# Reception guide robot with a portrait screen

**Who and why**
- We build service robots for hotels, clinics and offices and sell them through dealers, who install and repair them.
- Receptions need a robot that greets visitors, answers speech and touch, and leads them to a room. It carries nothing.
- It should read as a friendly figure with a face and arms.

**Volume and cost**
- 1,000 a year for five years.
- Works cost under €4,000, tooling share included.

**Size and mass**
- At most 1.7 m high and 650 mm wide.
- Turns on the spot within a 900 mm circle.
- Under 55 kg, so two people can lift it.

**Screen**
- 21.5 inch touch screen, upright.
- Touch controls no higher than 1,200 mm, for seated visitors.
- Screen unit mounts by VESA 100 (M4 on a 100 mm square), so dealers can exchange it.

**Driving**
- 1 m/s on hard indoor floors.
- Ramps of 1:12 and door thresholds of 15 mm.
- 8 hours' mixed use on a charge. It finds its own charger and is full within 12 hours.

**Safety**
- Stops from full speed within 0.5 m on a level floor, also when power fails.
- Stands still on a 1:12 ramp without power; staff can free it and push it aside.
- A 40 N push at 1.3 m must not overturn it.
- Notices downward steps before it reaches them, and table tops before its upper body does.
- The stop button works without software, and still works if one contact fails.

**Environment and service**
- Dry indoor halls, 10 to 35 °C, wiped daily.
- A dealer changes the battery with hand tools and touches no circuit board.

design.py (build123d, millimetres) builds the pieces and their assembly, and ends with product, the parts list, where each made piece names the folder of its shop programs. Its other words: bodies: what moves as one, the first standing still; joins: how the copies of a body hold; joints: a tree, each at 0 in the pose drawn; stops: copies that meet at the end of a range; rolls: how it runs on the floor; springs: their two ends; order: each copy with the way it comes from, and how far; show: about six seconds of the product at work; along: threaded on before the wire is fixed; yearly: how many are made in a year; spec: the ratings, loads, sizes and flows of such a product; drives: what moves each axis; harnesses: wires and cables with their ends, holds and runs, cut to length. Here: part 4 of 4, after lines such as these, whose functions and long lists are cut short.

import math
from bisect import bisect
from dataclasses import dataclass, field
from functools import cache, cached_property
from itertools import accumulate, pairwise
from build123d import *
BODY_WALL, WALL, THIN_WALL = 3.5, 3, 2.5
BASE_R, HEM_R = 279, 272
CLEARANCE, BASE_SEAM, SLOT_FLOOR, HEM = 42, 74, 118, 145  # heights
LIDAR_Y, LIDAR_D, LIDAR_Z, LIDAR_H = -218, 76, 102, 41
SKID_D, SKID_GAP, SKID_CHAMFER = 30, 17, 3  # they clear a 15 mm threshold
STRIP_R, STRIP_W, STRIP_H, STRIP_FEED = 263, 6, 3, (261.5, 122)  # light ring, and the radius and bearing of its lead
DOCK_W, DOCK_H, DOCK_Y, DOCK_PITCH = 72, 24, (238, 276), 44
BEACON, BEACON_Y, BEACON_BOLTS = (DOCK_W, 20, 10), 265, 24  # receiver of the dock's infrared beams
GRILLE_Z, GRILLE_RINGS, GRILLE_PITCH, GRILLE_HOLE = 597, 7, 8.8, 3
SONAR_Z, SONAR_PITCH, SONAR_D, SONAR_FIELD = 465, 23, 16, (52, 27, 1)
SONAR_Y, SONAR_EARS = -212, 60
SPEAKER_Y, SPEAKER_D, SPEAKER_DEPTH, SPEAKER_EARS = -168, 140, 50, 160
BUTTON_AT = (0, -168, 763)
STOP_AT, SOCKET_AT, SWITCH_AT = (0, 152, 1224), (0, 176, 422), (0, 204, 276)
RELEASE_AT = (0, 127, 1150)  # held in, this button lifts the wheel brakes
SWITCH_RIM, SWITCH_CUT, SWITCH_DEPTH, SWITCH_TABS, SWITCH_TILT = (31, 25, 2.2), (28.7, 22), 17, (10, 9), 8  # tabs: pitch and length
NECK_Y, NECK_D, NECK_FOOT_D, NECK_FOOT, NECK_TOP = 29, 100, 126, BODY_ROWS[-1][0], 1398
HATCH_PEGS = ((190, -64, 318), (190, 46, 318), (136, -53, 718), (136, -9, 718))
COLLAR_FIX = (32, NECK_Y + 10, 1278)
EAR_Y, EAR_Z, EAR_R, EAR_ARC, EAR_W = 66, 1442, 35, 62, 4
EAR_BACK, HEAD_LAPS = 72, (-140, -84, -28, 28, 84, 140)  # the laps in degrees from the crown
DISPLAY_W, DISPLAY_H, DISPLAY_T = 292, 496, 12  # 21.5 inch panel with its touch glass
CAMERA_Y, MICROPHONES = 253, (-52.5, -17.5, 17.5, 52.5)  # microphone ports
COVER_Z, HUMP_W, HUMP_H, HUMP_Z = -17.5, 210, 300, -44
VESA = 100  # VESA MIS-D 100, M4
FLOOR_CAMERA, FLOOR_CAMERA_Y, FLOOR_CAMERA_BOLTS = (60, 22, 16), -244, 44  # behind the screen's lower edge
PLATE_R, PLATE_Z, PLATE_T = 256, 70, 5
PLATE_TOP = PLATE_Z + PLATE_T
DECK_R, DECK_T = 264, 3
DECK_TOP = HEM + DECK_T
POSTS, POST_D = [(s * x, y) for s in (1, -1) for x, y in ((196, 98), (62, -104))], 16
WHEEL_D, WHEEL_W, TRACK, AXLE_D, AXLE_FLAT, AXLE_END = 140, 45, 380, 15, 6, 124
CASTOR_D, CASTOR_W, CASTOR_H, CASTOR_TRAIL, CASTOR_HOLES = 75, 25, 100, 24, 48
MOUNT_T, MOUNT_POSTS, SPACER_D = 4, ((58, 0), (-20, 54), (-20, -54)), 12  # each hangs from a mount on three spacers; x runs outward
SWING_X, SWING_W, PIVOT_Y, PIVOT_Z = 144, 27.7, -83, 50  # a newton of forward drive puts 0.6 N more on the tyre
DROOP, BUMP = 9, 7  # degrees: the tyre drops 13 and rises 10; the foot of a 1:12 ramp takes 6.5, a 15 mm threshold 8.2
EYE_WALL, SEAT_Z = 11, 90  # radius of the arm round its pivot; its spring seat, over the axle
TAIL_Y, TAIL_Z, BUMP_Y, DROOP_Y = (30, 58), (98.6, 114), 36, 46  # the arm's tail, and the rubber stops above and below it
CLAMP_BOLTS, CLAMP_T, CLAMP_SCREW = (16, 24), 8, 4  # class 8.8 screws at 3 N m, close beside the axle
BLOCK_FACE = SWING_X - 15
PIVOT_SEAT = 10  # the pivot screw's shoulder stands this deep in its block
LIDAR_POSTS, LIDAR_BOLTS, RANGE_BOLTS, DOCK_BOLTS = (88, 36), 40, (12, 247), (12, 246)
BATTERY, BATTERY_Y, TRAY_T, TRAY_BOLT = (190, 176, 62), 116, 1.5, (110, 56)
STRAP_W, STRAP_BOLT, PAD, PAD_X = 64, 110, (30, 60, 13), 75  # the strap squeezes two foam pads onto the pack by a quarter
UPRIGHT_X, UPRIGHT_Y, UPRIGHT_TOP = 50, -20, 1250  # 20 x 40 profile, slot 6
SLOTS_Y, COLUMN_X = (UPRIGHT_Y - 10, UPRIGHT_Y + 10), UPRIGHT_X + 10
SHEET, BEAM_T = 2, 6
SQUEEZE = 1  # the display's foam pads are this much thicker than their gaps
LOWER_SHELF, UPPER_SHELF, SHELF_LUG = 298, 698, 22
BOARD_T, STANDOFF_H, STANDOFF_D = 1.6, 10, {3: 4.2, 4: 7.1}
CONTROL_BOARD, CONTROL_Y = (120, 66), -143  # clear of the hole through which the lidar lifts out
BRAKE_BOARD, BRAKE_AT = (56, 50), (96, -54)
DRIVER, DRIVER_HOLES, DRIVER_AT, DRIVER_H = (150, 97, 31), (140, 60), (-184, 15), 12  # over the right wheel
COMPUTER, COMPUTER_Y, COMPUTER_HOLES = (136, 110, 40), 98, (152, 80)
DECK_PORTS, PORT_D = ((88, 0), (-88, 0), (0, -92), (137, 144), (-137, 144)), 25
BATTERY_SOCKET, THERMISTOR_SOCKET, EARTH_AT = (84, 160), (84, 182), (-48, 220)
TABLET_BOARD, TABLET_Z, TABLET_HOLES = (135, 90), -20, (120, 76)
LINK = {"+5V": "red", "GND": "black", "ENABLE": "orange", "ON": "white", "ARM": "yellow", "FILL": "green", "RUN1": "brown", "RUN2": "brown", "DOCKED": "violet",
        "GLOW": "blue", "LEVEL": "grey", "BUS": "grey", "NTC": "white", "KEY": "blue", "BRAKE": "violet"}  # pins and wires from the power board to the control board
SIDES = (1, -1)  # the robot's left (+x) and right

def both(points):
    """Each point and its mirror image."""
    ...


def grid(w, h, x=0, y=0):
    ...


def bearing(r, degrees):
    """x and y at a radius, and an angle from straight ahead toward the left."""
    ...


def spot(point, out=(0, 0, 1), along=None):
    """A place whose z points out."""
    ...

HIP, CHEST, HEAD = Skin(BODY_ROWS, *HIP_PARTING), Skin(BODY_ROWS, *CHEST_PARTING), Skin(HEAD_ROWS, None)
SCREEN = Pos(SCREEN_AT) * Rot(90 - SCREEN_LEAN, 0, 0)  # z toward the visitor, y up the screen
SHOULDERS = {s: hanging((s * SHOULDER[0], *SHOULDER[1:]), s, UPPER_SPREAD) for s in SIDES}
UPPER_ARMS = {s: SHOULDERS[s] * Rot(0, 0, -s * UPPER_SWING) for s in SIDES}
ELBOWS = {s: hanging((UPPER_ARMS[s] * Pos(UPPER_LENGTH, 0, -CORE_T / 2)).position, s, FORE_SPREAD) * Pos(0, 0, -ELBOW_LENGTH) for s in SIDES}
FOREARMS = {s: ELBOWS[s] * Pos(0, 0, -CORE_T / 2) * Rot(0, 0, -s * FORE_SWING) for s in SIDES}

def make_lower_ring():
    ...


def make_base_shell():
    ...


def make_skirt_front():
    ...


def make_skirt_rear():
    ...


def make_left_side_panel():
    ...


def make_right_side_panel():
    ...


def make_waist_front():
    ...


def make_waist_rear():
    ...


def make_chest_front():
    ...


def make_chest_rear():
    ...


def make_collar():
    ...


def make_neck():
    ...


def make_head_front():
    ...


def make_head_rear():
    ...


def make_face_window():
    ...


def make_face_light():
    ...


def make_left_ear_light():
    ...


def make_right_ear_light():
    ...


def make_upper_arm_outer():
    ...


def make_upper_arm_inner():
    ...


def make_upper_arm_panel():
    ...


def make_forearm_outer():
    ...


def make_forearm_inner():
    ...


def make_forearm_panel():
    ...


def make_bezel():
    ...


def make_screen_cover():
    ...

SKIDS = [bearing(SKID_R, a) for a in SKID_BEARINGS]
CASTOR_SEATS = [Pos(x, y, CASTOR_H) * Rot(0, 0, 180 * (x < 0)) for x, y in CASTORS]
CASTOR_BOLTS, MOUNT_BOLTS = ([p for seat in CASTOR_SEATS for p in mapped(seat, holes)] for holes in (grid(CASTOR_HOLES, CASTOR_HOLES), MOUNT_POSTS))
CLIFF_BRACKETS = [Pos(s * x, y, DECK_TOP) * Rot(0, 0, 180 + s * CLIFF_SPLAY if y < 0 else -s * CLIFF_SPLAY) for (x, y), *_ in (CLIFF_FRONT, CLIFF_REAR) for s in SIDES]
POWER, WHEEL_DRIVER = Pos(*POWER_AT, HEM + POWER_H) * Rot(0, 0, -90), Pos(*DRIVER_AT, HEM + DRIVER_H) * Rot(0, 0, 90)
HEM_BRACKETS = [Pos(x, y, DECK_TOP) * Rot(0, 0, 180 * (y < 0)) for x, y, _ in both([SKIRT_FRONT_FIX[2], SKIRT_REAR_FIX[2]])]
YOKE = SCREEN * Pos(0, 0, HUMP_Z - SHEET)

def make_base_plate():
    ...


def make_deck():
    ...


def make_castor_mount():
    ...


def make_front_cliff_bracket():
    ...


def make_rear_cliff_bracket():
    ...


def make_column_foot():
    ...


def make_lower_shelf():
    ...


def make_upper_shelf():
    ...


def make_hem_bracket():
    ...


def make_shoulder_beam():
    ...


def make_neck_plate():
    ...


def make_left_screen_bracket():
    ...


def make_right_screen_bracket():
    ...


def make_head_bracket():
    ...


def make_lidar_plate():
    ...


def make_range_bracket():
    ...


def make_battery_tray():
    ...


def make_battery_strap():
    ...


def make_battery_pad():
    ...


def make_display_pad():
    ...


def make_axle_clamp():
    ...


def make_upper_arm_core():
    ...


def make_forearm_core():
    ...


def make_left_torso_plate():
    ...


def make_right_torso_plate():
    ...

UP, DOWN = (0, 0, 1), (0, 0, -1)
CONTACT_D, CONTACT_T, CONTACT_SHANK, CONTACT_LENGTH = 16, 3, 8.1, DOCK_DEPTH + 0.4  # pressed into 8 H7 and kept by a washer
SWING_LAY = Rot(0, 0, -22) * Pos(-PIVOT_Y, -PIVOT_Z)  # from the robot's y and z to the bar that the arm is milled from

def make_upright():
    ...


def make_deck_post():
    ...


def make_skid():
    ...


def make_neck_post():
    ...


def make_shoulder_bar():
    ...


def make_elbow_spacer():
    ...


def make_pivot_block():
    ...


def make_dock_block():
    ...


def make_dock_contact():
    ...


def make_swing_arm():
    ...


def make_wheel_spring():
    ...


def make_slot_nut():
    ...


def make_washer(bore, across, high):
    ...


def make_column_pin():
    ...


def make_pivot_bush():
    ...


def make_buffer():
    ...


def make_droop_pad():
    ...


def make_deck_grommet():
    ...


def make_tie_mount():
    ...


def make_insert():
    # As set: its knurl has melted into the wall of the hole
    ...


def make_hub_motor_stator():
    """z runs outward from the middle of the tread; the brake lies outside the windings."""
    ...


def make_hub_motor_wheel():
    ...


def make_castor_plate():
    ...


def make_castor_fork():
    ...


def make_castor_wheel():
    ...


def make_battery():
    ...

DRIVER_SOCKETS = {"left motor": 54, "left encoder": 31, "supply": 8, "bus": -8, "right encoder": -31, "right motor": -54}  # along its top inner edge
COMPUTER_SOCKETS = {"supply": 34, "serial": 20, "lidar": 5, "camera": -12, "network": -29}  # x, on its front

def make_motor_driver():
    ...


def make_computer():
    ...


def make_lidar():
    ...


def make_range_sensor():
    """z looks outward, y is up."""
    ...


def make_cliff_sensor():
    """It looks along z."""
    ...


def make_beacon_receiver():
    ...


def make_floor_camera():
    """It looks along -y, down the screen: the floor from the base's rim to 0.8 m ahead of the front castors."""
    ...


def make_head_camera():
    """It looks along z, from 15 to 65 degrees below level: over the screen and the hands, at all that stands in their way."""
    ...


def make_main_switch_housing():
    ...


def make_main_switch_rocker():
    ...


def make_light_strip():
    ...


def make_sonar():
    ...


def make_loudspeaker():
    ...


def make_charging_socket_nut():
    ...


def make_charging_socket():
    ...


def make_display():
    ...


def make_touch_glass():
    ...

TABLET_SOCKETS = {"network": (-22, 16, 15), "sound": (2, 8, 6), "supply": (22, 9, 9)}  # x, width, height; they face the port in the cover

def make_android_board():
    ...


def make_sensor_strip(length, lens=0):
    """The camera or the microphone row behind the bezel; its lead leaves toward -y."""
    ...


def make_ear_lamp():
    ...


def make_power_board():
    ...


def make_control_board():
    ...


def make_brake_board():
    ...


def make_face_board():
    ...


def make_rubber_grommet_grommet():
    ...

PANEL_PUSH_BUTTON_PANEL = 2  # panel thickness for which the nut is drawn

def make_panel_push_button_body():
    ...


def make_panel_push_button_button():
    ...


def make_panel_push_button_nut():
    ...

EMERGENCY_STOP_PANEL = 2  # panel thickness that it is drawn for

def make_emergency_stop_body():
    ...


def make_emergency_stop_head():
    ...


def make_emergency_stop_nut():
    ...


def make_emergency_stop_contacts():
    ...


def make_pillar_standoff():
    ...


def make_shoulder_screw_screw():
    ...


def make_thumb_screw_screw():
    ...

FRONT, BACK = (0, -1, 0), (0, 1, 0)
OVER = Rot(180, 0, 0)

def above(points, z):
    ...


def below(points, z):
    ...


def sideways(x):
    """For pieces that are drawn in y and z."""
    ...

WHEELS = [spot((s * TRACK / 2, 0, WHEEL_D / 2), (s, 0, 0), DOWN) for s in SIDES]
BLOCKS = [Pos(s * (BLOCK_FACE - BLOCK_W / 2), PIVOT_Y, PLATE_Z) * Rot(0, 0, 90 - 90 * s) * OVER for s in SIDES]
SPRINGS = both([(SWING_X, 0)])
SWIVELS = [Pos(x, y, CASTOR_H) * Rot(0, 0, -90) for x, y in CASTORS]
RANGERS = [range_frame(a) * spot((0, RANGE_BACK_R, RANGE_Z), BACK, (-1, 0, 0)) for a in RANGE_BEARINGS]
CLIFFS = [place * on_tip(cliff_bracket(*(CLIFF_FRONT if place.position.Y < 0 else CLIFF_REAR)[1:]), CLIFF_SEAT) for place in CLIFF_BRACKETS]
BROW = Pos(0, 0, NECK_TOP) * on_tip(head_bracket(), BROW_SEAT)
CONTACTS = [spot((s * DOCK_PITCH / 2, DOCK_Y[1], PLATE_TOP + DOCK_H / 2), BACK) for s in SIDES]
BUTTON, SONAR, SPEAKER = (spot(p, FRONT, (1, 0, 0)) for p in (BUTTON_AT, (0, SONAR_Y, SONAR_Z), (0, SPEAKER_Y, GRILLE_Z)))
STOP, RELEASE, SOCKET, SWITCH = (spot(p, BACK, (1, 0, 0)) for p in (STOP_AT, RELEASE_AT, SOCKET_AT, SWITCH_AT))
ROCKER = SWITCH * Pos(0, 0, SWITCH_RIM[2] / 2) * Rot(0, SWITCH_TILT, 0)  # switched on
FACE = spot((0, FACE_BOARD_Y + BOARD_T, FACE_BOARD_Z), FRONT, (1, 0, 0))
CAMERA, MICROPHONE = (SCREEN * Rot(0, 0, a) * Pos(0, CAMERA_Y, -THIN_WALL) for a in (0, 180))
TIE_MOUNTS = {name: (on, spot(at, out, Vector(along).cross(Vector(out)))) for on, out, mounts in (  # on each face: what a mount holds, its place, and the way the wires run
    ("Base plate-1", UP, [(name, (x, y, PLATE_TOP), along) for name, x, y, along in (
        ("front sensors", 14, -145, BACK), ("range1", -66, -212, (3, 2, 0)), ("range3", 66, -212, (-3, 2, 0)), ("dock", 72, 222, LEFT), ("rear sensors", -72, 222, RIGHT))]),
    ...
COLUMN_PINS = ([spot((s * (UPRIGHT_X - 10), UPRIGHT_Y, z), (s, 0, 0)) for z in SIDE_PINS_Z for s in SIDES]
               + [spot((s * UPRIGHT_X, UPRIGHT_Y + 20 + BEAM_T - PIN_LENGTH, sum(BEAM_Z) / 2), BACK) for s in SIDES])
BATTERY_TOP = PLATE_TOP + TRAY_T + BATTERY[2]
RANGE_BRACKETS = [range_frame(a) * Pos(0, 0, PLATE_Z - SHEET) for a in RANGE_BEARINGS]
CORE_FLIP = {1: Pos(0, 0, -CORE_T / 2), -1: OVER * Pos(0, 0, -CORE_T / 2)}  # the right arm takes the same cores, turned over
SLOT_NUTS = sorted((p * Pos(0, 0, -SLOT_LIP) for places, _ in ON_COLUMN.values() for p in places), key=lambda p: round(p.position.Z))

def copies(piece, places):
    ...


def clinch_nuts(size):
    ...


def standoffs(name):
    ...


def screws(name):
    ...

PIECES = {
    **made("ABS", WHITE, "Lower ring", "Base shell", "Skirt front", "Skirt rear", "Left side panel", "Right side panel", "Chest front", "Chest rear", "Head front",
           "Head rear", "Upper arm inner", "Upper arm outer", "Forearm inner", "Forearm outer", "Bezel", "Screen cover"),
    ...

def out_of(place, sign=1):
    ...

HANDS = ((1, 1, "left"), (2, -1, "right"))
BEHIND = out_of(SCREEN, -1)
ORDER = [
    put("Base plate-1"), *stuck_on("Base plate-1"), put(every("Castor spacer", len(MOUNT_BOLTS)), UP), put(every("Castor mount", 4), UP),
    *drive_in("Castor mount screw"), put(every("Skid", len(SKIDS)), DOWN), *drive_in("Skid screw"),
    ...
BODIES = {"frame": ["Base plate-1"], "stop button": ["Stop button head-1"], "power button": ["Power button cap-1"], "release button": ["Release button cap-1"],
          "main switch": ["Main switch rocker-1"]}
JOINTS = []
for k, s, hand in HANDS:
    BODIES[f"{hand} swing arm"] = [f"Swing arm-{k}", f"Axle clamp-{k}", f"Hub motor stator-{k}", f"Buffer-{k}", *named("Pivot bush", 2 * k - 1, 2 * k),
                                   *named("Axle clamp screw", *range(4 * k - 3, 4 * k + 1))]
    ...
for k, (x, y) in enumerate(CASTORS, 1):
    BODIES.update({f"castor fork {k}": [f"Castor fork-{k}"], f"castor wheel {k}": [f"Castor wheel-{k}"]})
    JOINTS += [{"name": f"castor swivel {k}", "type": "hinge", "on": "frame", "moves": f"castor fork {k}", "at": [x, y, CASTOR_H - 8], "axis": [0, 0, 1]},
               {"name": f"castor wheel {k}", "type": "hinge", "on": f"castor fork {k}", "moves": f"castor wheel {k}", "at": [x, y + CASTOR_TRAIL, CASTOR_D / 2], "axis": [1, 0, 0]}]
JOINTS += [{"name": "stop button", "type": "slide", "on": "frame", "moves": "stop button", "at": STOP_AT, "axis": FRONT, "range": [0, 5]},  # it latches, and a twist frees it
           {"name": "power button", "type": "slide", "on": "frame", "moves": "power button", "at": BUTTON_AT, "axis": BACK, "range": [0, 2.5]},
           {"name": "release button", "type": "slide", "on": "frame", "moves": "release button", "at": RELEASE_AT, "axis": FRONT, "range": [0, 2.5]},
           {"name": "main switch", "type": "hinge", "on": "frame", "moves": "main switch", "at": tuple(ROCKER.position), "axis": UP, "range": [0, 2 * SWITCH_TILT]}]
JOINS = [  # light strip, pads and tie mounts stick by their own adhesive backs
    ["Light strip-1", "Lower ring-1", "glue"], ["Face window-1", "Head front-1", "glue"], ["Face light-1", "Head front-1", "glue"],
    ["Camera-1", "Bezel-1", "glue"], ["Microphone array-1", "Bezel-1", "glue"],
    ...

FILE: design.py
# ---------------------------------------------------------------- wiring
# Rails: 25.9 V from the pack through the main switch and the 15 A main fuse (Battery). Drives: 25.9 V, 9 A, through the drive relay (Drive supply).
# Two 12 V converters of 5 A on the power board. One feeds the screen, 3.9 A with the loudspeaker at full output (Column power, Screen supply); the other
# the computer with lidar and head camera (Column power) and the light ring (Light ring), 1.8 A. 5 V, 0.5 A from the power board, latched on by the
# power button: control board (Control link), and from there range and cliff sensors (Front sensors, Rear sensors, Left cliff, Right cliff, Control link),
# sonar (Column signals, Front skirt), face board (Face) and ear lamps. Charging: 29.4 V, 3 A from the dock contacts (Dock) or the socket (Charger,
# Charger tail), through a diode each and the charge switch, which the control board works by the pack's level and temperature (Battery).
# Brakes: 25.9 V, 0.33 A each (Left brake, Right brake). Springs apply them, and they hold 71 N against the 39 N of a 1:12 ramp. The control board lifts
# them by a switch of their own, once the wheel driver holds the wheels; the release button lifts them from pack or charger while it is held in.
# Stop (Column power, Back): one contact of the button drops the drive relay, the other the four motor relays; either also drops the brakes.
# From 1 m/s it stops in 0.39 m, with 50 ms for sensor and brakes.
# Each hub motor, with its Hall sensors and encoder, goes to one channel of the wheel driver (Left motor, Right motor); the control board commands the
# driver (Rear sensors) and talks to the computer (Serial). The computer feeds the lidar (Lidar) and the head camera (Face), and reaches the Android board
# (Network, Screen network), which runs the display, its two cameras, the microphones and the loudspeaker (Screen sound). Ground is bonded to the base
# plate (Dock). Front skirt, screen, chest rear and rear skirt each part from the frame at plug pairs behind the column.
FREE_LENGTHS = {  # mm between ends and holds, in the order of the runs
    "Battery": [120, 135, 80, 140, 75, 115], "Drive supply": [185, 190], "Left motor": [170, 125, 130, 220, 155, 150, 145], "Right motor": [170, 125, 150, 120, 140],
    "Left brake": [80], "Right brake": [160, 180], "Control link": [190, 155, 165, 180, 190], "Left cliff": [150], "Right cliff": [150],
    "Dock": [80, 120, 230, 150, 115], "Light ring": [100, 220], "Front sensors": [150, 115, 140, 150, 92, 130, 90, 90, 90],
    "Rear sensors": [195, 95, 125, 255, 145, 175, 145, 100, 80, 85, 90, 100, 185], "Lidar": [185, 175], "Serial": [125, 185],
    "Column signals": [220, 190, 150, 170, 205, 140, 135, 100], "Front skirt": [200, 110, 125, 160, 300], "Picture": [65], "Backlight": [60], "Touch": [55],
    "Camera": [130, 80], "Microphone array": [130, 80], "Floor camera": [90, 150], "Column power": [180, 170, 195, 175, 95, 140, 140, 135, 145, 145, 65, 175],
    "Back": [215, 90, 140, 100], "Network": [90, 140, 140, 140, 110, 95], "Screen supply": [235], "Screen sound": [235], "Screen network": [205],
    "Face": [180, 140, 140, 140, 100, 80, 145, 125, 120, 265, 110, 180, 145], "Left ear": [215], "Right ear": [215], "Charger tail": [170, 115], "Charger": [125, 250]}
PAIRS = {  # inline plug pairs, upright: the harness below and the one above, their kind, their place, and the step after which they are mated
    "skirt": ("Column signals", "Front skirt", "Micro-Fit 2x4", (0, 10, 540), "@front skirt"),
    "supply": ("Column power", "Screen supply", "Mini-Fit 2x1", (18, 20, 1000), "@screen"),
    "sound": ("Column signals", "Screen sound", "JST SM 2", (2, 20, 1000), "@screen"),
    "network": ("Network", "Screen network", "RJ45", (-18, 20, 1000), "@screen"),
    "back": ("Column power", "Back", "Micro-Fit 2x3", (6, 62, 1085), "@back"),
    "charger": ("Charger tail", "Charger", "XT30", (122, 150, 310), "@rear skirt")}
ACROSS, SCREEN_UP, SCREEN_DOWN = (1, 0, 0), tuple(Plane(SCREEN).y_dir), tuple(-Plane(SCREEN).y_dir)


def on_board(board, ref, copy=1, **more):
    return {"board": f"{board} board-{copy}", "ref": ref, **more}


def end(on, by, at, out, row=ACROSS, **more):
    return {"on": on, "by": by, "at": at, "out": out, "row": row, **more}


def in_screen(x, y, z):
    return tuple((SCREEN * Pos(x, y, z)).position)


def tablet_socket(name, by):
    return end("Android board-1", by, in_screen(TABLET_SOCKETS[name][0], 0, TABLET_Z - 18), BEHIND)


def tablet_edge(x, side, by):
    return end("Android board-1", by, in_screen(x, side * TABLET_BOARD[1] / 2, TABLET_Z - 4), SCREEN_UP if side > 0 else SCREEN_DOWN, keyed="by the lead's length")


def display_socket(x, by):
    return end("Display-1", by, in_screen(x, -105, TABLET_Z - 4), SCREEN_UP)


def driver_socket(name, by):
    return end("Motor driver-1", by, tuple((WHEEL_DRIVER * Pos(DRIVER_SOCKETS[name], 12 - DRIVER[1] / 2, DRIVER[2] + 4)).position), UP, BACK)


def computer_socket(name, by):
    return end("Computer-1", by, (COMPUTER_SOCKETS[name], COMPUTER_Y - COMPUTER[1] / 2 - 2, LOWER_SHELF + SHEET + COMPUTER[2] / 2), FRONT)


def column_ties(x, y, *heights, first=1):
    return {f"t{k}": {"tie": "Upright-1" if x > 0 else "Upright-2", "at": (x, y, z), "along": UP} for k, z in enumerate(heights, first)}


def mount_tie(name):
    place = TIE_MOUNTS[name][1]
    return {"tie": f"Tie mount-{list(TIE_MOUNTS).index(name) + 1}", "at": tuple((place * Pos(0, 0, 7.5)).position), "along": tuple(Plane(place).y_dir)}


def pair(name, out):
    """The lower (out = DOWN) or upper half of a plug pair, as an end of that name."""
    lower, upper, by, at, after = PAIRS[name]
    return {name: {"by": by, "at": at, "out": out, "row": ACROSS, "mates": f"{upper if out == DOWN else lower}.{name}", "after": after}}


def wires(a, b, size, *nets, amps=0.05, skip=0):
    """Wires from pin to like pin, or to the one skip further on; a net is "name colour"."""
    return [[net.split()[0], f"{a}.{k}", f"{b}.{k + skip}", f"{size} {net.split()[1]}", amps] for k, net in enumerate(nets, 1)]


def cable(a, b, size, *nets, amps=0.05, screened=False):
    """A jacketed cable with a core of size mm2 for each net, from pin to like pin."""
    return [{"kind": f"{len(nets)}x{size} {'screened cable' if screened else 'cable'}", "from": a, "to": b,
             "cores": [[net.split()[0], str(k), str(k), net.split()[1], amps] for k, net in enumerate(nets, 1)]}]


def usb_lead(a, b, amps, d=3.5):
    return [{"kind": "USB cable", "d": d, "from": a, "to": b, "amps": amps}]


def harness(name, after, ends, holds, runs, wires=(), cables=(), cover=None):
    """Each run is its ends, holds and points in turn; the free lengths go in after each end or hold."""
    lengths, laid = iter(FREE_LENGTHS.get(name, ())), []
    for run in runs:
        via = [part for stop in run[:-1] for part in ((stop, next(lengths, 0)) if isinstance(stop, str) else (stop,))] + run[-1:]
        laid.append({"via": via, "cover": cover} if cover else via)
    return {"name": name, "after": after, "ends": ends, "holds": holds, "runs": laid, "wires": list(wires), "cables": list(cables)}


def motor_harness(k, s, hand):
    signals = ("+5V red", "GND black", "HALL_U yellow", "HALL_V green", "HALL_W blue", "ENC_A white", "ENC_B grey", "TEMP brown")
    phases = (("U", "hub.1", 1, "yellow"), ("DRIVE_U", "phases.1", 2, "yellow"), ("V", "hub.2", 3, "green"), ("V", "phases.2", 4, "green"),
              ("DRIVE_W", "phases.3", 5, "blue"), ("W", "hub.3", 6, "blue"))
    holds = column_ties(s * (COLUMN_X + 4), -6, 195)
    if s > 0:  # they cross behind the column, ahead of the battery bay
        holds |= {"t2": mount_tie("left phases"), "t3": mount_tie("left encoder")}
        onward = [["brake", (98, -28, 215), (80, 8, 216), "t2", (-110, 20, 232), (-142, 62, 226), "phases"], ["t1", (56, 7, 234), "t3", (-110, 10, 244), (-142, 40, 226), "encoder"]]
    else:
        onward = [["brake", (-104, -40, 220), (-138, -40, 230), "phases"], ["t1", (-80, -8, 228), (-135, -14, 226), "encoder"]]
    return harness(f"{hand.title()} motor", "Column foot-1",
                   {"hub": end(f"Hub motor stator-{k}", "lead", (s * AXLE_END, 0, WHEEL_D / 2), (-s, 0, 0), BACK, pitch=0.5),
                    "brake": on_board("Brake", "J1", k, fitted_in_place=True), "coil": on_board("Brake", "J3", k),
                    "phases": driver_socket(f"{hand} motor", "MR30"), "encoder": driver_socket(f"{hand} encoder", "JST GH 8")}, holds,
                   [["hub", (s * 92, 0, 92), (s * 86, 0, HEM), "t1"], ["t1", (s * 72, -18, 232), (s * 92, -38, 222), "brake"],
                    ["t1", (s * 70, -30, 226), (s * BRAKE_AT[0] - 17, -58, 205), "coil"], *onward],
                   [[net, far, f"brake.{n}", f"AWG18 silicone {colour}", 6] for net, far, n, colour in phases]
                   + [[net.split()[0], f"hub.{n + 3}", f"encoder.{n}", f"AWG28 silicone {net.split()[1]}", 0.05] for n, net in enumerate(signals, 1)]
                   + [["LIFT", "hub.12", "coil.1", "AWG26 silicone violet", 0.33], ["GND", "hub.13", "coil.2", "AWG26 silicone black", 0.33]], cover="braid")


def cliff_socket(k, **more):
    place = CLIFFS[k - 1]
    return end(f"Cliff sensor-{k}", "JST PH 3", tuple((place * Pos(0, 0, -6)).position), out_of(place, -1), tuple(Plane(place).x_dir), **SLEEVED, **more)


def range_socket(k):
    place = RANGERS[k - 1]
    return end(f"Range sensor-{k}", "JST PH 3", tuple((place * Pos(0, 12, 6)).position), UP, tuple(Plane(place).x_dir), **SLEEVED)


def sensor_cables(*nets):
    """Each sensor's end is named for its net, and so is its plug on the control board."""
    return [c for net in nets for c in cable(net.lower(), f"{net.lower()} plug", 0.08, f"{net} yellow", "GND black", "+5V red")]


THIN_USB = 2  # the leads behind the display
SONAR_WIRES, KEY_WIRES, SPEAKER_WIRES = ("+5V red", "TRIG yellow", "ECHO white", "GND black"), ("KEY blue", "GND black"), ("SPK+ red", "SPK- black")
LATER, SLEEVED, FRAMED = {"after": "Column foot-1"}, {"keyed": "numbered sleeves"}, "Collar standoff-2"
FRONT_PLUGS = {"range1": "J4", "range2": "J5", "range3": "J6"}  # from right to left
REAR_PLUGS = {"range4": "J13", "range5": "J14", "beacon": "J15", "cliff4": "J17"}
HARNESSES = [
    harness("Battery", "Strap screw-2",
            {"pack": end("Battery-1", "XT60", (*BATTERY_SOCKET, BATTERY_TOP + 4), UP, FRONT), "power": on_board("Power", "J1"),
             "thermistor": end("Battery-1", "JST PH 3", (*THERMISTOR_SOCKET, BATTERY_TOP + 4), UP, FRONT), "sense": on_board("Power", "J12"),
             "switch": end("Main switch housing-1", "spade 6.3", tuple((SWITCH * Pos(SWITCH_TABS[0] / 2, 0, -SWITCH_DEPTH - 3)).position), FRONT, pitch=SWITCH_TABS[0])},
            {"y": {"at": (122, 118, 245), "along": UP}, "t1": mount_tie("battery")},
            [["pack", (84, 160, 185), "y"], ["thermistor", (86, 178, 185), "y"], ["power", "y"], ["sense", (200, 98, 205), "y"], ["y", "t1", (18, 124, 280), "switch"]],
            [["GND", "pack.1", "power.1", "AWG14 silicone black", 12], ["CELLS", "pack.2", "switch.1", "AWG14 silicone red", 12],
             ["PACK", "switch.2", "power.2", "AWG14 silicone red", 12], ["NTC", "thermistor.1", "sense.1", "AWG26 white"], ["GND", "thermistor.3", "sense.3", "AWG26 black"]], cover="braid"),
    harness("Drive supply", "Column foot-1", {"power": on_board("Power", "J2"), "driver": driver_socket("supply", "XT30")}, {"t1": mount_tie("drive supply")},
            [["power", (128, 24, 208), (75, 16, 178), "t1", (-75, 16, 185), (-128, 22, 224), "driver"]], wires("power", "driver", "1.5 mm2 silicone", "GND black", "DRIVE red", amps=9)),
    *(motor_harness(*hand) for hand in HANDS),
    *(harness(f"{hand.title()} brake", "Column foot-1", {"power": on_board("Power", f"J{9 + k}"), "brake": on_board("Brake", "J2", k, **SLEEVED)}, holds, [["power", *way, "brake"]],
              wires("power", "brake", "AWG24", "STOP2 orange", "GND black", "LIFT violet", amps=0.37), cover="twisted")
      for (k, _, hand), holds, way in zip(HANDS, ({}, {"t1": mount_tie("right brake")}),
                                          ([(132, -61, 198)], [(145, -62, 215), (95, -52, 236), "t1", (-20, -56, 230), (-72, -62, 205)]))),
    harness("Control link", "Column foot-1",
            {"power": on_board("Power", "J8"), "control": on_board("Control", "J1"), "cliff3": cliff_socket(3), "cliff3 plug": on_board("Control", "J16", **SLEEVED)},
            {"t1": mount_tie("control link"), "t2": mount_tie("left cliff")},
            [["power", (162, -4, 222), (90, 14, 254), "t1"], ["cliff3", (116, 135, 200), "t2", (104, 18, 195), (76, 12, 250), "t1"],
             ["t1", (56, -85, 246), (36, -128, 210), "control"], ["t1", (66, -95, 246), (56, -144, 205), "cliff3 plug"]],
            cables=cable("power", "control", 0.14, *(f"{net} {colour}" for net, colour in LINK.items()), amps=0.5) + sensor_cables("CLIFF3")),
    *(harness(f"{hand.title()} cliff", "Column foot-1", {f"cliff{k}": cliff_socket(k), f"cliff{k} plug": on_board("Control", f"J{10 + k}", **SLEEVED)}, {},
              [[f"cliff{k}", (s * 100, -80, 188), (s * 40, -106, 198), f"cliff{k} plug"]], cables=sensor_cables(f"CLIFF{k}")) for k, s, hand in HANDS),
    harness("Dock", "Terminal washer-2",
            {**{name: end(f"Terminal washer-{k}", "ring M4", (s * DOCK_PITCH / 2, DOCK_Y[1] - CONTACT_LENGTH - 0.8, PLATE_TOP + DOCK_H / 2), UP, FRONT)
                for name, k, s in (("plus", 1, 1), ("minus", 2, -1))}, "chassis": end("Base plate-1", "ring M4", (*EARTH_AT, PLATE_TOP), ACROSS, UP),
             "power": on_board("Power", "J4", **SLEEVED, **LATER)}, {"t1": mount_tie("dock"), "t2": mount_tie("dock on deck") | LATER},
            [["plus", (32, 230, 112), (46, 222, 90), "t1"], ["minus", (-5, 224, 112), (35, 220, 86), "t1"],
             ["t1", (112, 220, 100), (128, 185, 118), (134, 146, HEM), (132, 125, 172), "t2", (130, 30, 185), (152, -12, 205), "power"], ["chassis", (20, 216, 80), "t1"]],
            [["DOCK", "plus.1", "power.1", "AWG18 red", 3], ["GND", "minus.1", "power.3", "AWG18 black", 3], ["GND", "chassis.1", "power.2", "AWG16 black"]]),
    harness("Light ring", "@lower ring",
            {"strip": end("Light strip-1", "lead", (*bearing(*STRIP_FEED), CLEARANCE), UP, BACK, pitch=1.5), "power": on_board("Power", "J9", **LATER)},
            {"t1": {"tie": "Deck post-1", "at": (POSTS[0][0], POSTS[0][1] + POST_D / 2 + 2, 108), "along": UP}},
            [["strip", (220, 137, 80), (202, 115, 88), "t1", (178, 124, 130), (148, 142, 128), (142, 143, HEM), (160, 130, 185), (196, 102, 192), "power"]],
            wires("strip", "power", "AWG26", "LAMP red", "RING black", amps=0.5)),
    harness("Front sensors", "@lower ring",
            {**{f"range{k}": range_socket(k) for k in (1, 2, 3)}, **{f"{name} plug": on_board("Control", ref, **SLEEVED, **LATER) for name, ref in FRONT_PLUGS.items()}},
            {"t1": mount_tie("front sensors"), "t2": mount_tie("range1"), "t3": mount_tie("range3"), "y": {"at": (3, -95, 175), "along": UP}},
            [["range1", (-172, -192, 92), (-95, -230, 84), "t2", (-48, -190, 84), (-15, -172, 85), "t1"], ["range2", (0, -250, 92), (14, -185, 85), "t1"],
             ["range3", (172, -192, 92), (95, -230, 84), "t3", (48, -190, 84), (24, -170, 85), "t1"], ["t1", (6, -104, 105), (3, -95, HEM), "y"],
             *(["y", (9 * k - 8, -108, 206), f"{name} plug"] for k, name in enumerate(FRONT_PLUGS))], cables=sensor_cables("RANGE1", "RANGE2", "RANGE3")),
    harness("Rear sensors", "@lower ring",
            {"range4": range_socket(4), "range5": range_socket(5), "beacon": end("Beacon receiver-1", "JST PH 5", (0, BEACON_Y - 6, PLATE_TOP + DOCK_H + BEACON[2] + 4), UP),
             "cliff4": cliff_socket(4, **LATER), **{f"{name} plug": on_board("Control", ref, **SLEEVED, **LATER) for name, ref in REAR_PLUGS.items()},
             "bus": on_board("Control", "J2", **SLEEVED, **LATER), "driver": driver_socket("bus", "JST XH 3") | LATER},
            {"t1": mount_tie("rear sensors"), "t2": mount_tie("rear sensors on deck") | LATER, "t3": mount_tie("rear sensors on column") | LATER,
             "y": {"at": (-72, -105, 225), "along": (0, -1, -0.5)}},
            [["range4", (52, 252, 108), (15, 246, 122), (-36, 234, 108), (-46, 222, 86), "t1"], ["range5", (-48, 248, 100), (-42, 228, 90), "t1"],
             ["beacon", (-12, 254, 134), (-38, 236, 112), (-48, 222, 86), "t1"], ["t1", (-112, 220, 100), (-130, 185, 118), (-137, 144, HEM), (-134, 120, 175), "t2"],
             ["cliff4", (-120, 135, 200), "t2"], ["t2", (-108, 20, 195), (-78, 14, 252), "t3"], ["driver", (-135, 4, 235), (-85, 8, 258), "t3"], ["t3", "y"],
             *(["y", (-60, -127 - 9 * k, 198), f"{name} plug"] for k, name in enumerate(REAR_PLUGS)), ["y", (-50, -150, 215), (30, -160, 200), "bus"]],
            cables=sensor_cables("RANGE4", "RANGE5", "CLIFF4") + cable("beacon", "beacon plug", 0.08, "BEACON1 white", "GND black", "+5V red", "BEACON2 blue")
            + cable("bus", "driver", 0.14, "A yellow", "B green", "GND black", screened=True)),
    harness("Lidar", "@lower shelf", {"lidar": end("Lidar-1", "lead", (0, LIDAR_Y + LIDAR_D / 2, LIDAR_Z + 6), BACK), "computer": computer_socket("lidar", "USB-A")},
            {"t1": {"tie": "Column foot-1", "at": (-11, -45.5, 196), "along": UP}},
            [["lidar", (-3, -120, 112), (-4, -89, HEM), "t1"], ["t1", (-8, -36, 300), "computer"]],
            cables=usb_lead("lidar", "computer", 0.4)),
    harness("Serial", "@lower shelf", {"control": on_board("Control", "J3", **SLEEVED), "computer": computer_socket("serial", "JST PH 3")},
            {"t1": {"tie": "Column foot-1", "at": (11, -45, 198), "along": UP}}, [["control", (32, -106, 192), (14, -66, 172), "t1"], ["t1", (12, -25, 305), "computer"]],
            wires("control", "computer", "AWG26", "TX>RX white", "RX>TX green", "GND black"), cover="twisted"),
    harness("Column signals", FRAMED, {"c1": on_board("Control", "J7"), "c2": on_board("Control", "J8"), **pair("skirt", DOWN), **pair("sound", DOWN)},
            column_ties(-UPRIGHT_X, -43, 258, 400) | column_ties(37, -32, 650, 785, first=3) | {"t5": mount_tie("sound")},
            [["c1", (0, -155, 225), (-45, -70, 222), "t1"], ["c2", (-43, -150, 212), (-50, -70, 222), "t1"], ["t1", "t2", (-22, -42, 455), "skirt"],
             ["skirt", (10, 0, 505), (26, -26, 540), "t3", "t4", "t5", "sound"]],
            wires("c2", "skirt", "AWG26", *KEY_WIRES, skip=4) + wires("sound", "skirt", "AWG22", *SPEAKER_WIRES, amps=1.9, skip=6),
            cable("c1", "skirt", 0.08, *SONAR_WIRES), cover="twisted"),
    harness("Front skirt", "Power button nut-1",  # its loop lets the skirt stand 150 ahead while plugged
            {"sonar": end("Sonar-1", "JST XH 4", (0, SONAR_Y + 8, SONAR_Z), BACK), "box": end("Loudspeaker-1", "lead", (0, SPEAKER_Y + SPEAKER_DEPTH, GRILLE_Z), BACK, pitch=2),
             "button": end("Power button body-1", "solder", (0, BUTTON_AT[1] + 37, BUTTON_AT[2]), BACK, pitch=9.5), **pair("skirt", UP)},
            {"t1": mount_tie("front skirt"), "t2": {"by": "glue", "on": "Skirt front-1", "at": (-35, HIP.height(712, 35, -1, BODY_WALL + 2), 712), "along": (0, -0.2, -1)}},
            [["sonar", (-10, -150, 475), (-32, -110, 540), "t1"], ["box", (-8, -95, 580), (-28, -106, 562), "t1"], ["button", (-18, -115, 762), (-35, -152, 752), "t2", (-35, -150, 676), (-35, -114, 662), "t1"],
             ["t1", (-30, -95, 665), (-10, -40, 680), (0, 6, 620), "skirt"]],
            wires("button", "skirt", "AWG26", *KEY_WIRES, skip=4) + wires("box", "skirt", "AWG22", *SPEAKER_WIRES, amps=1.9, skip=6),
            cable("sonar", "skirt", 0.08, *SONAR_WIRES), cover="twisted"),
    harness("Picture", "Android board screw-4", {"board": tablet_edge(-18, -1, "FFC 30"), "panel": display_socket(-18, "FFC 30")}, {}, [["board", "panel"]],
            cables=[{"kind": "FFC 30-way 1.0 pitch", "from": "board", "to": "panel", "amps": 0.4}]),
    harness("Backlight", "Android board screw-4", {"board": tablet_edge(12, -1, "JST PH 4"), "panel": display_socket(12, "JST PH 4")}, {}, [["board", "panel"]],
            wires("board", "panel", "AWG24", "+12V red", "GND black", "LAMP white", "DIM blue", amps=1.2)),
    harness("Touch", "Android board screw-4", {"board": tablet_edge(32, -1, "JST GH 4"), "panel": display_socket(32, "JST GH 4")}, {}, [["board", "panel"]],
            cables=usb_lead("board", "panel", 0.05, THIN_USB)),
    *(harness(name, "Android board screw-4",
              {"unit": end(f"{name}-1", "lead", in_screen(x, s * (CAMERA_Y - 2.5), -16), SCREEN_DOWN if s > 0 else SCREEN_UP, pitch=1), "board": tablet_edge(x, s, "JST GH 4")},
              {"t1": {"by": "tape", "on": "Display-1", "at": in_screen(x, s * 125, -15.8), "along": SCREEN_UP}}, [["unit", "t1", "board"]],
              cables=usb_lead("unit", "board", 0.15, THIN_USB)) for name, x, s in (("Camera", 20, 1), ("Microphone array", -50, -1))),
    harness("Floor camera", "Floor camera screw-2",
            {"unit": end("Floor camera-1", "lead", in_screen(0, FLOOR_CAMERA_Y + 2.5, -16), SCREEN_UP, pitch=1),
             "board": tablet_edge(50, -1, "JST GH 4") | {"after": "@screen cover"}},
            {"t1": {"by": "tape", "on": "Screen cover-1", "at": in_screen(50, -175, -16.2), "along": SCREEN_UP}}, [["unit", "t1", in_screen(75, -105, -28), "board"]],
            cables=usb_lead("unit", "board", 0.2, THIN_USB)),
    harness("Column power", FRAMED,
            {"p1": on_board("Power", "J6", **SLEEVED), "p2": on_board("Power", "J7", **SLEEVED), "p3": on_board("Power", "J3"), "computer": computer_socket("supply", "JST VH 2"),
             **pair("supply", DOWN), **pair("back", DOWN)}, column_ties(36, -8, 265, 400, 535, 662, 802, 942) | {"y": mount_tie("column power")},
            [["p1", (210, -32, 220), (170, 8, 280), "y"], ["p2", (208, 18, 220), (170, 18, 280), "y"], ["p3", (158, -64, 225), (162, -2, 282), "y"], ["y", (75, 20, 265), (46, 18, 226), "t1"],
             ["t1", (32, -2, 312), "computer"], ["t1", "t2", "t3", "t4", "t5", "t6", "supply"], ["t6", (30, 8, 985), (10, 48, 1015), "back"]],
            wires("p1", "computer", "AWG20", "NAV12 yellow", "GND black", amps=1.3) + wires("p2", "supply", "AWG18", "+12V yellow", "GND black", amps=3.9),
            cable("p3", "back", 0.14, "STOP1 orange", "STOP2 brown", "LOOP red", "LOOP red", "RELEASE white", "LIFT violet", amps=0.75), cover="ties"),
    harness("Back", "Release button nut-1",  # its loop lets the chest rear stand 100 behind while plugged
            {**{name: end("Stop button contacts-1", "ferrule", (0, STOP_AT[1] - 39, STOP_AT[2] + 13 * way[2]), way, pitch=10) for name, way in (("stop", DOWN), ("loop", UP))},
             "release": end("Release button body-1", "solder", (0, RELEASE_AT[1] - 37, RELEASE_AT[2]), FRONT, pitch=9.5), **pair("back", UP)},
            {"y": {"at": (-30, 80, 1180), "along": UP}},
            [["back", (22, 66, 1135), (5, 72, 1122), (-20, 78, 1095), (-38, 80, 1125), "y"], ["y", (-18, 96, 1200), (-4, 110, 1182), "stop"], ["y", (-20, 84, 1245), (0, 98, 1268), "loop"],
             ["y", (-16, 66, 1195), (-2, 66, 1160), "release"]],
            wires("stop", "back", "AWG22", "STOP1 orange", "STOP2 brown", amps=0.75) + wires("loop", "back", "AWG22", "LOOP red", "LOOP red", amps=0.75, skip=2)
            + wires("release", "back", "AWG22", "RELEASE white", "LIFT violet", amps=0.7, skip=4), cover="ties"),

    harness("Network", FRAMED, {"computer": computer_socket("network", "RJ45"), **pair("network", DOWN)}, column_ties(-37, -8, 390, 525, 660, 795) | {"t5": mount_tie("network")},
            [["computer", "t1", "t2", "t3", "t4", "t5", "network"]], cables=[{"kind": "Cat6 slim patch cable", "d": 3.8, "from": "computer", "to": "network"}]),
    *(harness(f"Screen {name}", "VESA screw-4", {"board": tablet_socket(name, by), **pair(name, UP)}, {},  # three tails, plugged into the screen on the bench
              [["board", (x, -90, 1030), (x, -30, 1052), (x, 8, 1056), name]], **conductors) for name, by, x, conductors in (
        ("supply", "JST VH 2", 20, {"wires": wires("board", "supply", "AWG18", "+12V yellow", "GND black", amps=3.9), "cover": "twisted"}),
        ("sound", "JST XH 2", 2, {"wires": wires("board", "sound", "AWG22", *SPEAKER_WIRES, amps=1.9), "cover": "twisted"}),
        ("network", "RJ45", -20, {"cables": [{"kind": "Cat6 slim patch cable", "d": 3.8, "from": "board", "to": "network"}]}))),
    harness("Face", "Head bracket screw-2",
            {"control": on_board("Control", "J9"), "face": on_board("Face", "J1"), "computer": computer_socket("camera", "USB-A"),
             "camera": end("Head camera-1", "USB-C", tuple(BROW.position), out_of(BROW, -1))},
            column_ties(-37, -32, 245, 380, 515, 650, 745, 822) | {f"t{k}": mount_tie(f"face {k}") for k in (7, 8, 9)} | {"y": {"at": (0, NECK_Y, 1420), "along": UP}},
            [["control", (-38, -122, 200), (-28, -50, 195), *(f"t{k}" for k in range(1, 10)), (-5, 20, 1228), (0, NECK_Y, 1260), (0, NECK_Y, 1390), "y"],
             ["computer", (-32, 4, 322), (-28, -26, 345), "t2"], ["y", (0, 40, 1462), (0, 0, 1462), "face"], ["y", (0, 22, 1485), (0, -12, 1508), "camera"]],
            cables=cable("control", "face", 0.14, "+5V red", "GND black", "EYES white", "MOUTH blue", amps=0.2) + usb_lead("camera", "computer", 0.3)),
    *(harness(f"{hand.title()} ear", "@face",
              {"face": on_board("Face", f"J{k + 1}"), "lamp": end(f"Ear lamp-{k}", "lead", (s * (EAR_BACK - 2), EAR_Y + 25, EAR_Z), (-s, 0, 0), BACK, pitch=1.5)}, {},
              [["face", (s * 24, -10, 1470), (s * 26, 40, 1495), (s * 38, 85, 1455), "lamp"]], wires("face", "lamp", "AWG28", "+5V red", "GND black")) for k, s, hand in HANDS),
    harness("Charger tail", FRAMED, {"power": on_board("Power", "J5"), **pair("charger", DOWN)}, {"t1": mount_tie("charger")},
            [["power", (142, -2, 245), (132, 35, 286), "t1", (126, 115, 272), (122, 142, 272), "charger"]],
            [["SOCKET", "power.1", "charger.2", "AWG18 red", 3], ["GND", "power.3", "charger.1", "AWG18 black", 3]]),
    harness("Charger", "Charging socket nut-1",  # soldered to the fitted socket; the skirt comes back 150 before its plug has to be drawn
            {"socket": end("Charging socket-1", "solder", (0, SOCKET_AT[1] - 14, SOCKET_AT[2]), FRONT, pitch=4), **pair("charger", UP)},
            {"t1": {"by": "tape", "on": "Skirt rear-1", "at": (41, HIP.height(370, 41, 1, BODY_WALL + 2.5), 370), "along": (0, 0.26, -1)}},
            [["socket", (20, 138, 422), (41, 168, 410), "t1", (58, 178, 342), (78, 150, 400), (108, 128, 405), "charger"]],
            [["SOCKET", "charger.2", "socket.1", "AWG18 red", 3], ["GND", "charger.1", "socket.2", "AWG18 black", 3]])]


if __name__ == "__main__":
    assembly = Compound(children=[
        Pos(0, 0, PLATE_Z) * make_base_plate(),  # Base plate-1
        *copies(make_skid(), above(SKIDS, SKID_GAP)),  # Skid
        *copies(make_washer(6.4, SPACER_D, CASTOR_H - PLATE_TOP), above(MOUNT_BOLTS, PLATE_TOP)),  # Castor spacer
        *copies(make_castor_mount(), CASTOR_SEATS),  # Castor mount
        *copies(make_castor_plate(), CASTOR_SEATS),  # Castor plate
        *copies(make_castor_fork(), SWIVELS),  # Castor fork
        *copies(make_castor_wheel(), SWIVELS),  # Castor wheel
        *copies(make_washer(5.3, 10, 1), below(CASTOR_BOLTS, CASTOR_H - 2)),  # Castor washer
        *copies(make_deck_post(), above(POSTS, PLATE_TOP)),  # Deck post
        *copies(make_pivot_block(), BLOCKS),  # Pivot block
        *copies(make_shoulder_screw_screw(), [spot((s * (BLOCK_FACE - PIVOT_SEAT), PIVOT_Y, PIVOT_Z), (s, 0, 0)) for s in SIDES]),  # Pivot screw
        *copies(make_pivot_bush(), [spot((s * SWING_X + e * SWING_W / 2, PIVOT_Y, PIVOT_Z), (e, 0, 0)) for s in SIDES for e in SIDES]),  # Pivot bush
        *copies(make_swing_arm(), [sideways(s * SWING_X) * SWING_LAY.inverse() for s in SIDES]),  # Swing arm
        *copies(make_axle_clamp(), above(both([(SWING_X, 0)]), WHEEL_D / 2 - AXLE_FLAT - CLAMP_T)),  # Axle clamp
        *copies(make_hub_motor_stator(), WHEELS),  # Hub motor stator
        *copies(make_hub_motor_wheel(), WHEELS),  # Hub motor wheel
        *copies(make_wheel_spring(), above(SPRINGS, SEAT_Z)),  # Wheel spring
        *copies(make_buffer(), above(SPRINGS, SEAT_Z) + below(SPRINGS + both([(SWING_X, BUMP_Y)]), HEM)),  # Buffer
        *copies(make_droop_pad(), below(both([(SWING_X, DROOP_Y)]), PLATE_TOP)),  # Droop pad
        Pos(0, BATTERY_Y, PLATE_TOP) * make_battery_tray(),  # Battery tray-1
        Pos(0, BATTERY_Y, PLATE_TOP + TRAY_T) * make_battery(),  # Battery-1
        *copies(make_battery_pad(), above(both([(PAD_X, BATTERY_Y)]), DECK_TOP - PAD[2])),  # Battery pad
        Pos(0, BATTERY_Y, DECK_TOP) * make_battery_strap(),  # Battery strap-1
        *copies(make_thumb_screw_screw(), above(both([(STRAP_BOLT, BATTERY_Y)]), DECK_TOP + SHEET)),  # Strap screw
        Pos(0, DOCK_Y[0], PLATE_TOP) * make_dock_block(),  # Dock block-1
        *copies(make_dock_contact(), CONTACTS),  # Dock contact
        *copies(make_washer(4.3, 9, 0.8), [p * Pos(0, 0, -CONTACT_LENGTH) * OVER for p in CONTACTS]),  # Terminal washer
        *copies(make_pillar_standoff(), above(grid(*LIDAR_POSTS, 0, LIDAR_Y), PLATE_TOP)),  # Lidar standoff
        Pos(0, LIDAR_Y, LIDAR_Z - SHEET) * make_lidar_plate(),  # Lidar plate-1
        Pos(0, LIDAR_Y, LIDAR_Z) * make_lidar(),  # Lidar-1
        *copies(make_range_bracket(), RANGE_BRACKETS),  # Range bracket
        *copies(make_range_sensor(), RANGERS),  # Range sensor
        *copies(make_front_cliff_bracket(), CLIFF_BRACKETS[:2]),  # Front cliff bracket
        *copies(make_rear_cliff_bracket(), CLIFF_BRACKETS[2:]),  # Rear cliff bracket
        *copies(make_cliff_sensor(), CLIFFS),  # Cliff sensor
        Pos(0, BEACON_Y, PLATE_TOP + DOCK_H) * make_beacon_receiver(),  # Beacon receiver-1
        Location() * make_lower_ring(),  # Lower ring-1
        Pos(0, 0, CLEARANCE) * make_light_strip(),  # Light strip-1
        Location() * make_base_shell(),  # Base shell-1
        Pos(0, 0, HEM) * make_deck(),  # Deck-1
        *copies(make_deck_grommet(), above(DECK_PORTS, HEM)),  # Deck grommet
        *copies(make_hem_bracket(), HEM_BRACKETS),  # Hem bracket
        *standoffs("Board standoff"),  # Board standoff
        *standoffs("Power board standoff"),  # Power board standoff
        *standoffs("Driver standoff"),  # Driver standoff
        *copies(make_tie_mount(), [place for _, place in TIE_MOUNTS.values()]),  # Tie mount
        POWER * make_power_board(),  # Power board-1
        Pos(0, CONTROL_Y, HEM + STANDOFF_H) * make_control_board(),  # Control board-1
        *copies(make_brake_board(), above(both([BRAKE_AT]), HEM + STANDOFF_H)),  # Brake board
        WHEEL_DRIVER * make_motor_driver(),  # Motor driver-1
        *copies(make_upright(), above(both([(UPRIGHT_X, UPRIGHT_Y)]), PLATE_TOP)),  # Upright
        *copies(make_slot_nut(), SLOT_NUTS),  # Slot nut
        *copies(make_column_pin(), COLUMN_PINS),  # Column pin
        Pos(0, 0, DECK_TOP) * make_column_foot(),  # Column foot-1
        Pos(0, 0, LOWER_SHELF) * make_lower_shelf(),  # Lower shelf-1
        Pos(0, 0, UPPER_SHELF) * make_upper_shelf(),  # Upper shelf-1
        *copies(make_rubber_grommet_grommet(), [spot((s * x, y, z), (s, 0, 0)) for x, y, z in HATCH_PEGS for s in SIDES]),  # Panel grommet
        Pos(0, COMPUTER_Y, LOWER_SHELF + SHEET) * make_computer(),  # Computer-1
        SWITCH * make_main_switch_housing(),  # Main switch housing-1
        ROCKER * make_main_switch_rocker(),  # Main switch rocker-1
        Pos(0, UPRIGHT_Y + 20 + BEAM_T, 0) * Rot(90, 0, 0) * make_shoulder_beam(),  # Shoulder beam-1
        sideways(COLUMN_X) * make_left_torso_plate(),  # Left torso plate-1
        sideways(-COLUMN_X - SHEET) * make_right_torso_plate(),  # Right torso plate-1
        Pos(0, 0, UPRIGHT_TOP) * make_neck_plate(),  # Neck plate-1
        Pos(0, NECK_Y, UPRIGHT_TOP + DECK_T) * make_neck_post(),  # Neck post-1
        Location() * make_skirt_front(),  # Skirt front-1
        Location() * make_skirt_rear(),  # Skirt rear-1
        Location() * make_left_side_panel(),  # Left side panel-1
        Location() * make_right_side_panel(),  # Right side panel-1
        SPEAKER * make_loudspeaker(),  # Loudspeaker-1
        SONAR * make_sonar(),  # Sonar-1
        BUTTON * make_panel_push_button_body(),  # Power button body-1
        BUTTON * make_panel_push_button_button(),  # Power button cap-1
        BUTTON * Pos(0, 0, PANEL_PUSH_BUTTON_PANEL - WALL) * make_panel_push_button_nut(),  # Power button nut-1
        SOCKET * make_charging_socket(),  # Charging socket-1
        SOCKET * make_charging_socket_nut(),  # Charging socket nut-1
        Location() * make_waist_front(),  # Waist front-1
        Location() * make_waist_rear(),  # Waist rear-1
        Location() * make_chest_front(),  # Chest front-1
        Location() * make_chest_rear(),  # Chest rear-1
        STOP * make_emergency_stop_body(),  # Stop button body-1
        STOP * make_emergency_stop_head(),  # Stop button head-1
        STOP * Pos(0, 0, EMERGENCY_STOP_PANEL - WALL) * make_emergency_stop_nut(),  # Stop button nut-1
        STOP * make_emergency_stop_contacts(),  # Stop button contacts-1
        RELEASE * make_panel_push_button_body(),  # Release button body-1
        RELEASE * make_panel_push_button_button(),  # Release button cap-1
        RELEASE * Pos(0, 0, PANEL_PUSH_BUTTON_PANEL - WALL) * make_panel_push_button_nut(),  # Release button nut-1
        *copies(make_pillar_standoff(), above(both([COLLAR_FIX[:2]]), UPRIGHT_TOP + DECK_T)),  # Collar standoff
        Location() * make_collar(),  # Collar-1
        Pos(0, NECK_Y, 0) * make_neck(),  # Neck-1
        Pos(0, 0, NECK_TOP) * make_head_bracket(),  # Head bracket-1
        Location() * make_head_front(),  # Head front-1
        Location() * make_head_rear(),  # Head rear-1
        Location() * make_face_window(),  # Face window-1
        Location() * make_face_light(),  # Face light-1
        BROW * make_head_camera(),  # Head camera-1
        FACE * make_face_board(),  # Face board-1
        Location() * make_left_ear_light(),  # Left ear light-1
        Location() * make_right_ear_light(),  # Right ear light-1
        *copies(make_ear_lamp(), [spot((s * EAR_BACK, EAR_Y + 25, EAR_Z), (s, 0, 0), BACK) for s in SIDES]),  # Ear lamp
        SCREEN * make_bezel(),  # Bezel-1
        SCREEN * make_display(),  # Display-1
        SCREEN * make_touch_glass(),  # Touch glass-1
        *copies(make_display_pad(), [SCREEN * Pos(s * (DISPLAY_W / 2 - 11), 0, COVER_Z - SQUEEZE) for s in SIDES]),  # Display pad
        SCREEN * Pos(0, 0, TABLET_Z) * make_android_board(),  # Android board-1
        CAMERA * make_sensor_strip(60, 5.2),  # Camera-1
        MICROPHONE * make_sensor_strip(120),  # Microphone array-1
        SCREEN * make_screen_cover(),  # Screen cover-1
        SCREEN * Pos(0, FLOOR_CAMERA_Y, COVER_Z - THIN_WALL) * make_floor_camera(),  # Floor camera-1
        *copies(make_insert(), [SCREEN * p for p in below(grid(VESA, VESA), HUMP_Z)]),  # Insert
        YOKE * make_left_screen_bracket(),  # Left screen bracket-1
        YOKE * make_right_screen_bracket(),  # Right screen bracket-1
        *copies(make_shoulder_bar(), SHOULDERS.values()),  # Shoulder bar
        *copies(make_upper_arm_core(), [UPPER_ARMS[s] * CORE_FLIP[s] for s in SIDES]),  # Upper arm core
        *copies(make_upper_arm_inner(), UPPER_ARMS.values()),  # Upper arm inner
        *copies(make_upper_arm_outer(), UPPER_ARMS.values()),  # Upper arm outer
        *copies(make_upper_arm_panel(), UPPER_ARMS.values()),  # Upper arm panel
        *copies(make_elbow_spacer(), ELBOWS.values()),  # Elbow spacer
        *copies(make_forearm_core(), [FOREARMS[s] * CORE_FLIP[s] for s in SIDES]),  # Forearm core
        *copies(make_forearm_inner(), FOREARMS.values()),  # Forearm inner
        *copies(make_forearm_outer(), FOREARMS.values()),  # Forearm outer
        *copies(make_forearm_panel(), FOREARMS.values()),  # Forearm panel
        *clinch_nuts(3),  # Clinch nut M3
        *clinch_nuts(4),  # Clinch nut M4
        *clinch_nuts(5),  # Clinch nut M5
        *clinch_nuts(6),  # Clinch nut M6
        *screws("Foot screw"),  # Foot screw
        *screws("Lower shelf screw"),  # Lower shelf screw
        *screws("Upper shelf screw"),  # Upper shelf screw
        *screws("Beam screw"),  # Beam screw
        *screws("Torso plate screw"),  # Torso plate screw
        *screws("Castor screw"),  # Castor screw
        *screws("Castor mount screw"),  # Castor mount screw
        *screws("Skid screw"),  # Skid screw
        *screws("Post screw"),  # Post screw
        *screws("Deck screw"),  # Deck screw
        *screws("Pivot block screw"),  # Pivot block screw
        *screws("Axle clamp screw"),  # Axle clamp screw
        *screws("Tray screw"),  # Tray screw
        *screws("Dock block screw"),  # Dock block screw
        *screws("Terminal screw"),  # Terminal screw
        *screws("Earth screw"),  # Earth screw
        *screws("Lidar screw"),  # Lidar screw
        *screws("Lidar plate screw"),  # Lidar plate screw
        *screws("Range bracket screw"),  # Range bracket screw
        *screws("Range sensor screw"),  # Range sensor screw
        *screws("Cliff bracket screw"),  # Cliff bracket screw
        *screws("Cliff sensor screw"),  # Cliff sensor screw
        *screws("Head camera screw"),  # Head camera screw
        *screws("Beacon screw"),  # Beacon screw
        *screws("Floor camera screw"),  # Floor camera screw
        *screws("Hem bracket screw"),  # Hem bracket screw
        *screws("Lower ring screw"),  # Lower ring screw
        *screws("Foot deck screw"),  # Foot deck screw
        *screws("Base shell screw"),  # Base shell screw
        *screws("Upright screw"),  # Upright screw
        *screws("Neck plate screw"),  # Neck plate screw
        *screws("Neck post screw"),  # Neck post screw
        *screws("Head bracket screw"),  # Head bracket screw
        *screws("Board screw"),  # Board screw
        *screws("Driver screw"),  # Driver screw
        *screws("Computer screw"),  # Computer screw
        *screws("Skirt front screw"),  # Skirt front screw
        *screws("Waist front screw"),  # Waist front screw
        *screws("Chest front screw"),  # Chest front screw
        *screws("Head front screw"),  # Head front screw
        *screws("Skirt rear screw"),  # Skirt rear screw
        *screws("Waist rear screw"),  # Waist rear screw
        *screws("Chest rear screw"),  # Chest rear screw
        *screws("Head rear screw"),  # Head rear screw
        *screws("Collar screw"),  # Collar screw
        *screws("Loudspeaker screw"),  # Loudspeaker screw
        *screws("Sonar screw"),  # Sonar screw
        *screws("Face board screw"),  # Face board screw
        *screws("Android board screw"),  # Android board screw
        *screws("Screen cover screw"),  # Screen cover screw
        *screws("VESA screw"),  # VESA screw
        *screws("Yoke screw"),  # Yoke screw
        *screws("Shoulder bar screw"),  # Shoulder bar screw
        *screws("Upper core screw"),  # Upper core screw
        *screws("Forearm core screw"),  # Forearm core screw
        *screws("Upper arm screw"),  # Upper arm screw
        *screws("Forearm screw"),  # Forearm screw
    ])

product = {
    "name": "Reception guide robot with portrait screen",
    "yearly": 1000,
    "pieces": PIECES,
    "bodies": BODIES,
    "joins": JOINS,
    "joints": JOINTS,
    "stops": [stop for k, s, hand in HANDS for stop in (
        {"joint": f"{hand} suspension", "at": -DROOP, "between": [f"Swing arm-{k}", f"Droop pad-{k}"]},
        {"joint": f"{hand} suspension", "at": BUMP, "between": [f"Swing arm-{k}", f"Buffer-{k + 4}"]})],
    "springs": [{"copy": f"Wheel spring-{k}", "from": [f"{hand} swing arm", [s * SWING_X, 0, SEAT_Z]], "to": ["frame", [s * SWING_X, 0, HEM]]}
                for k, s, hand in HANDS],
    "drives": [{"joint": f"{hand} wheel", "by": [f"Hub motor stator-{k}", f"Hub motor wheel-{k}"], "rated": 4, "peak": 10, "speed": 820, "brake": True}  # 1 m/s
               for k, s, hand in HANDS],
    "rolls": {"along": FRONT, "wheels": [[f"{hand} wheel", f"Hub motor wheel-{k}"] for k, s, hand in HANDS]
              + [[f"castor wheel {k}", f"Castor wheel-{k}"] for k in range(1, 5)]},
    "harnesses": HARNESSES,
    "order": ORDER,
    "show": [{"move": {"power button": 2.5}, "seconds": 0.3}, {"move": {"power button": 0}, "seconds": 0.3}, {"light": True, "seconds": 0.5},
             {"move": {"roll": 800}, "seconds": 2.2}, {"move": {"roll": 700, **{f"castor swivel {k}": 180 for k in range(1, 5)}}, "seconds": 0.7},
             {"move": {"roll": 0}, "seconds": 2}, {"move": {"stop button": 5}, "seconds": 0.3}],
    "spec": {"size": [2 * BASE_R, None, 1530], "grams": 42000,
             "volts": 25.9, "watts": 74, "run_hours": 8,  # 62 W standing, and 36 W more, with the brakes lifted, for the third of the time that it drives
             "mates": [["Screen cover-1", "VESA 100"]]},
}
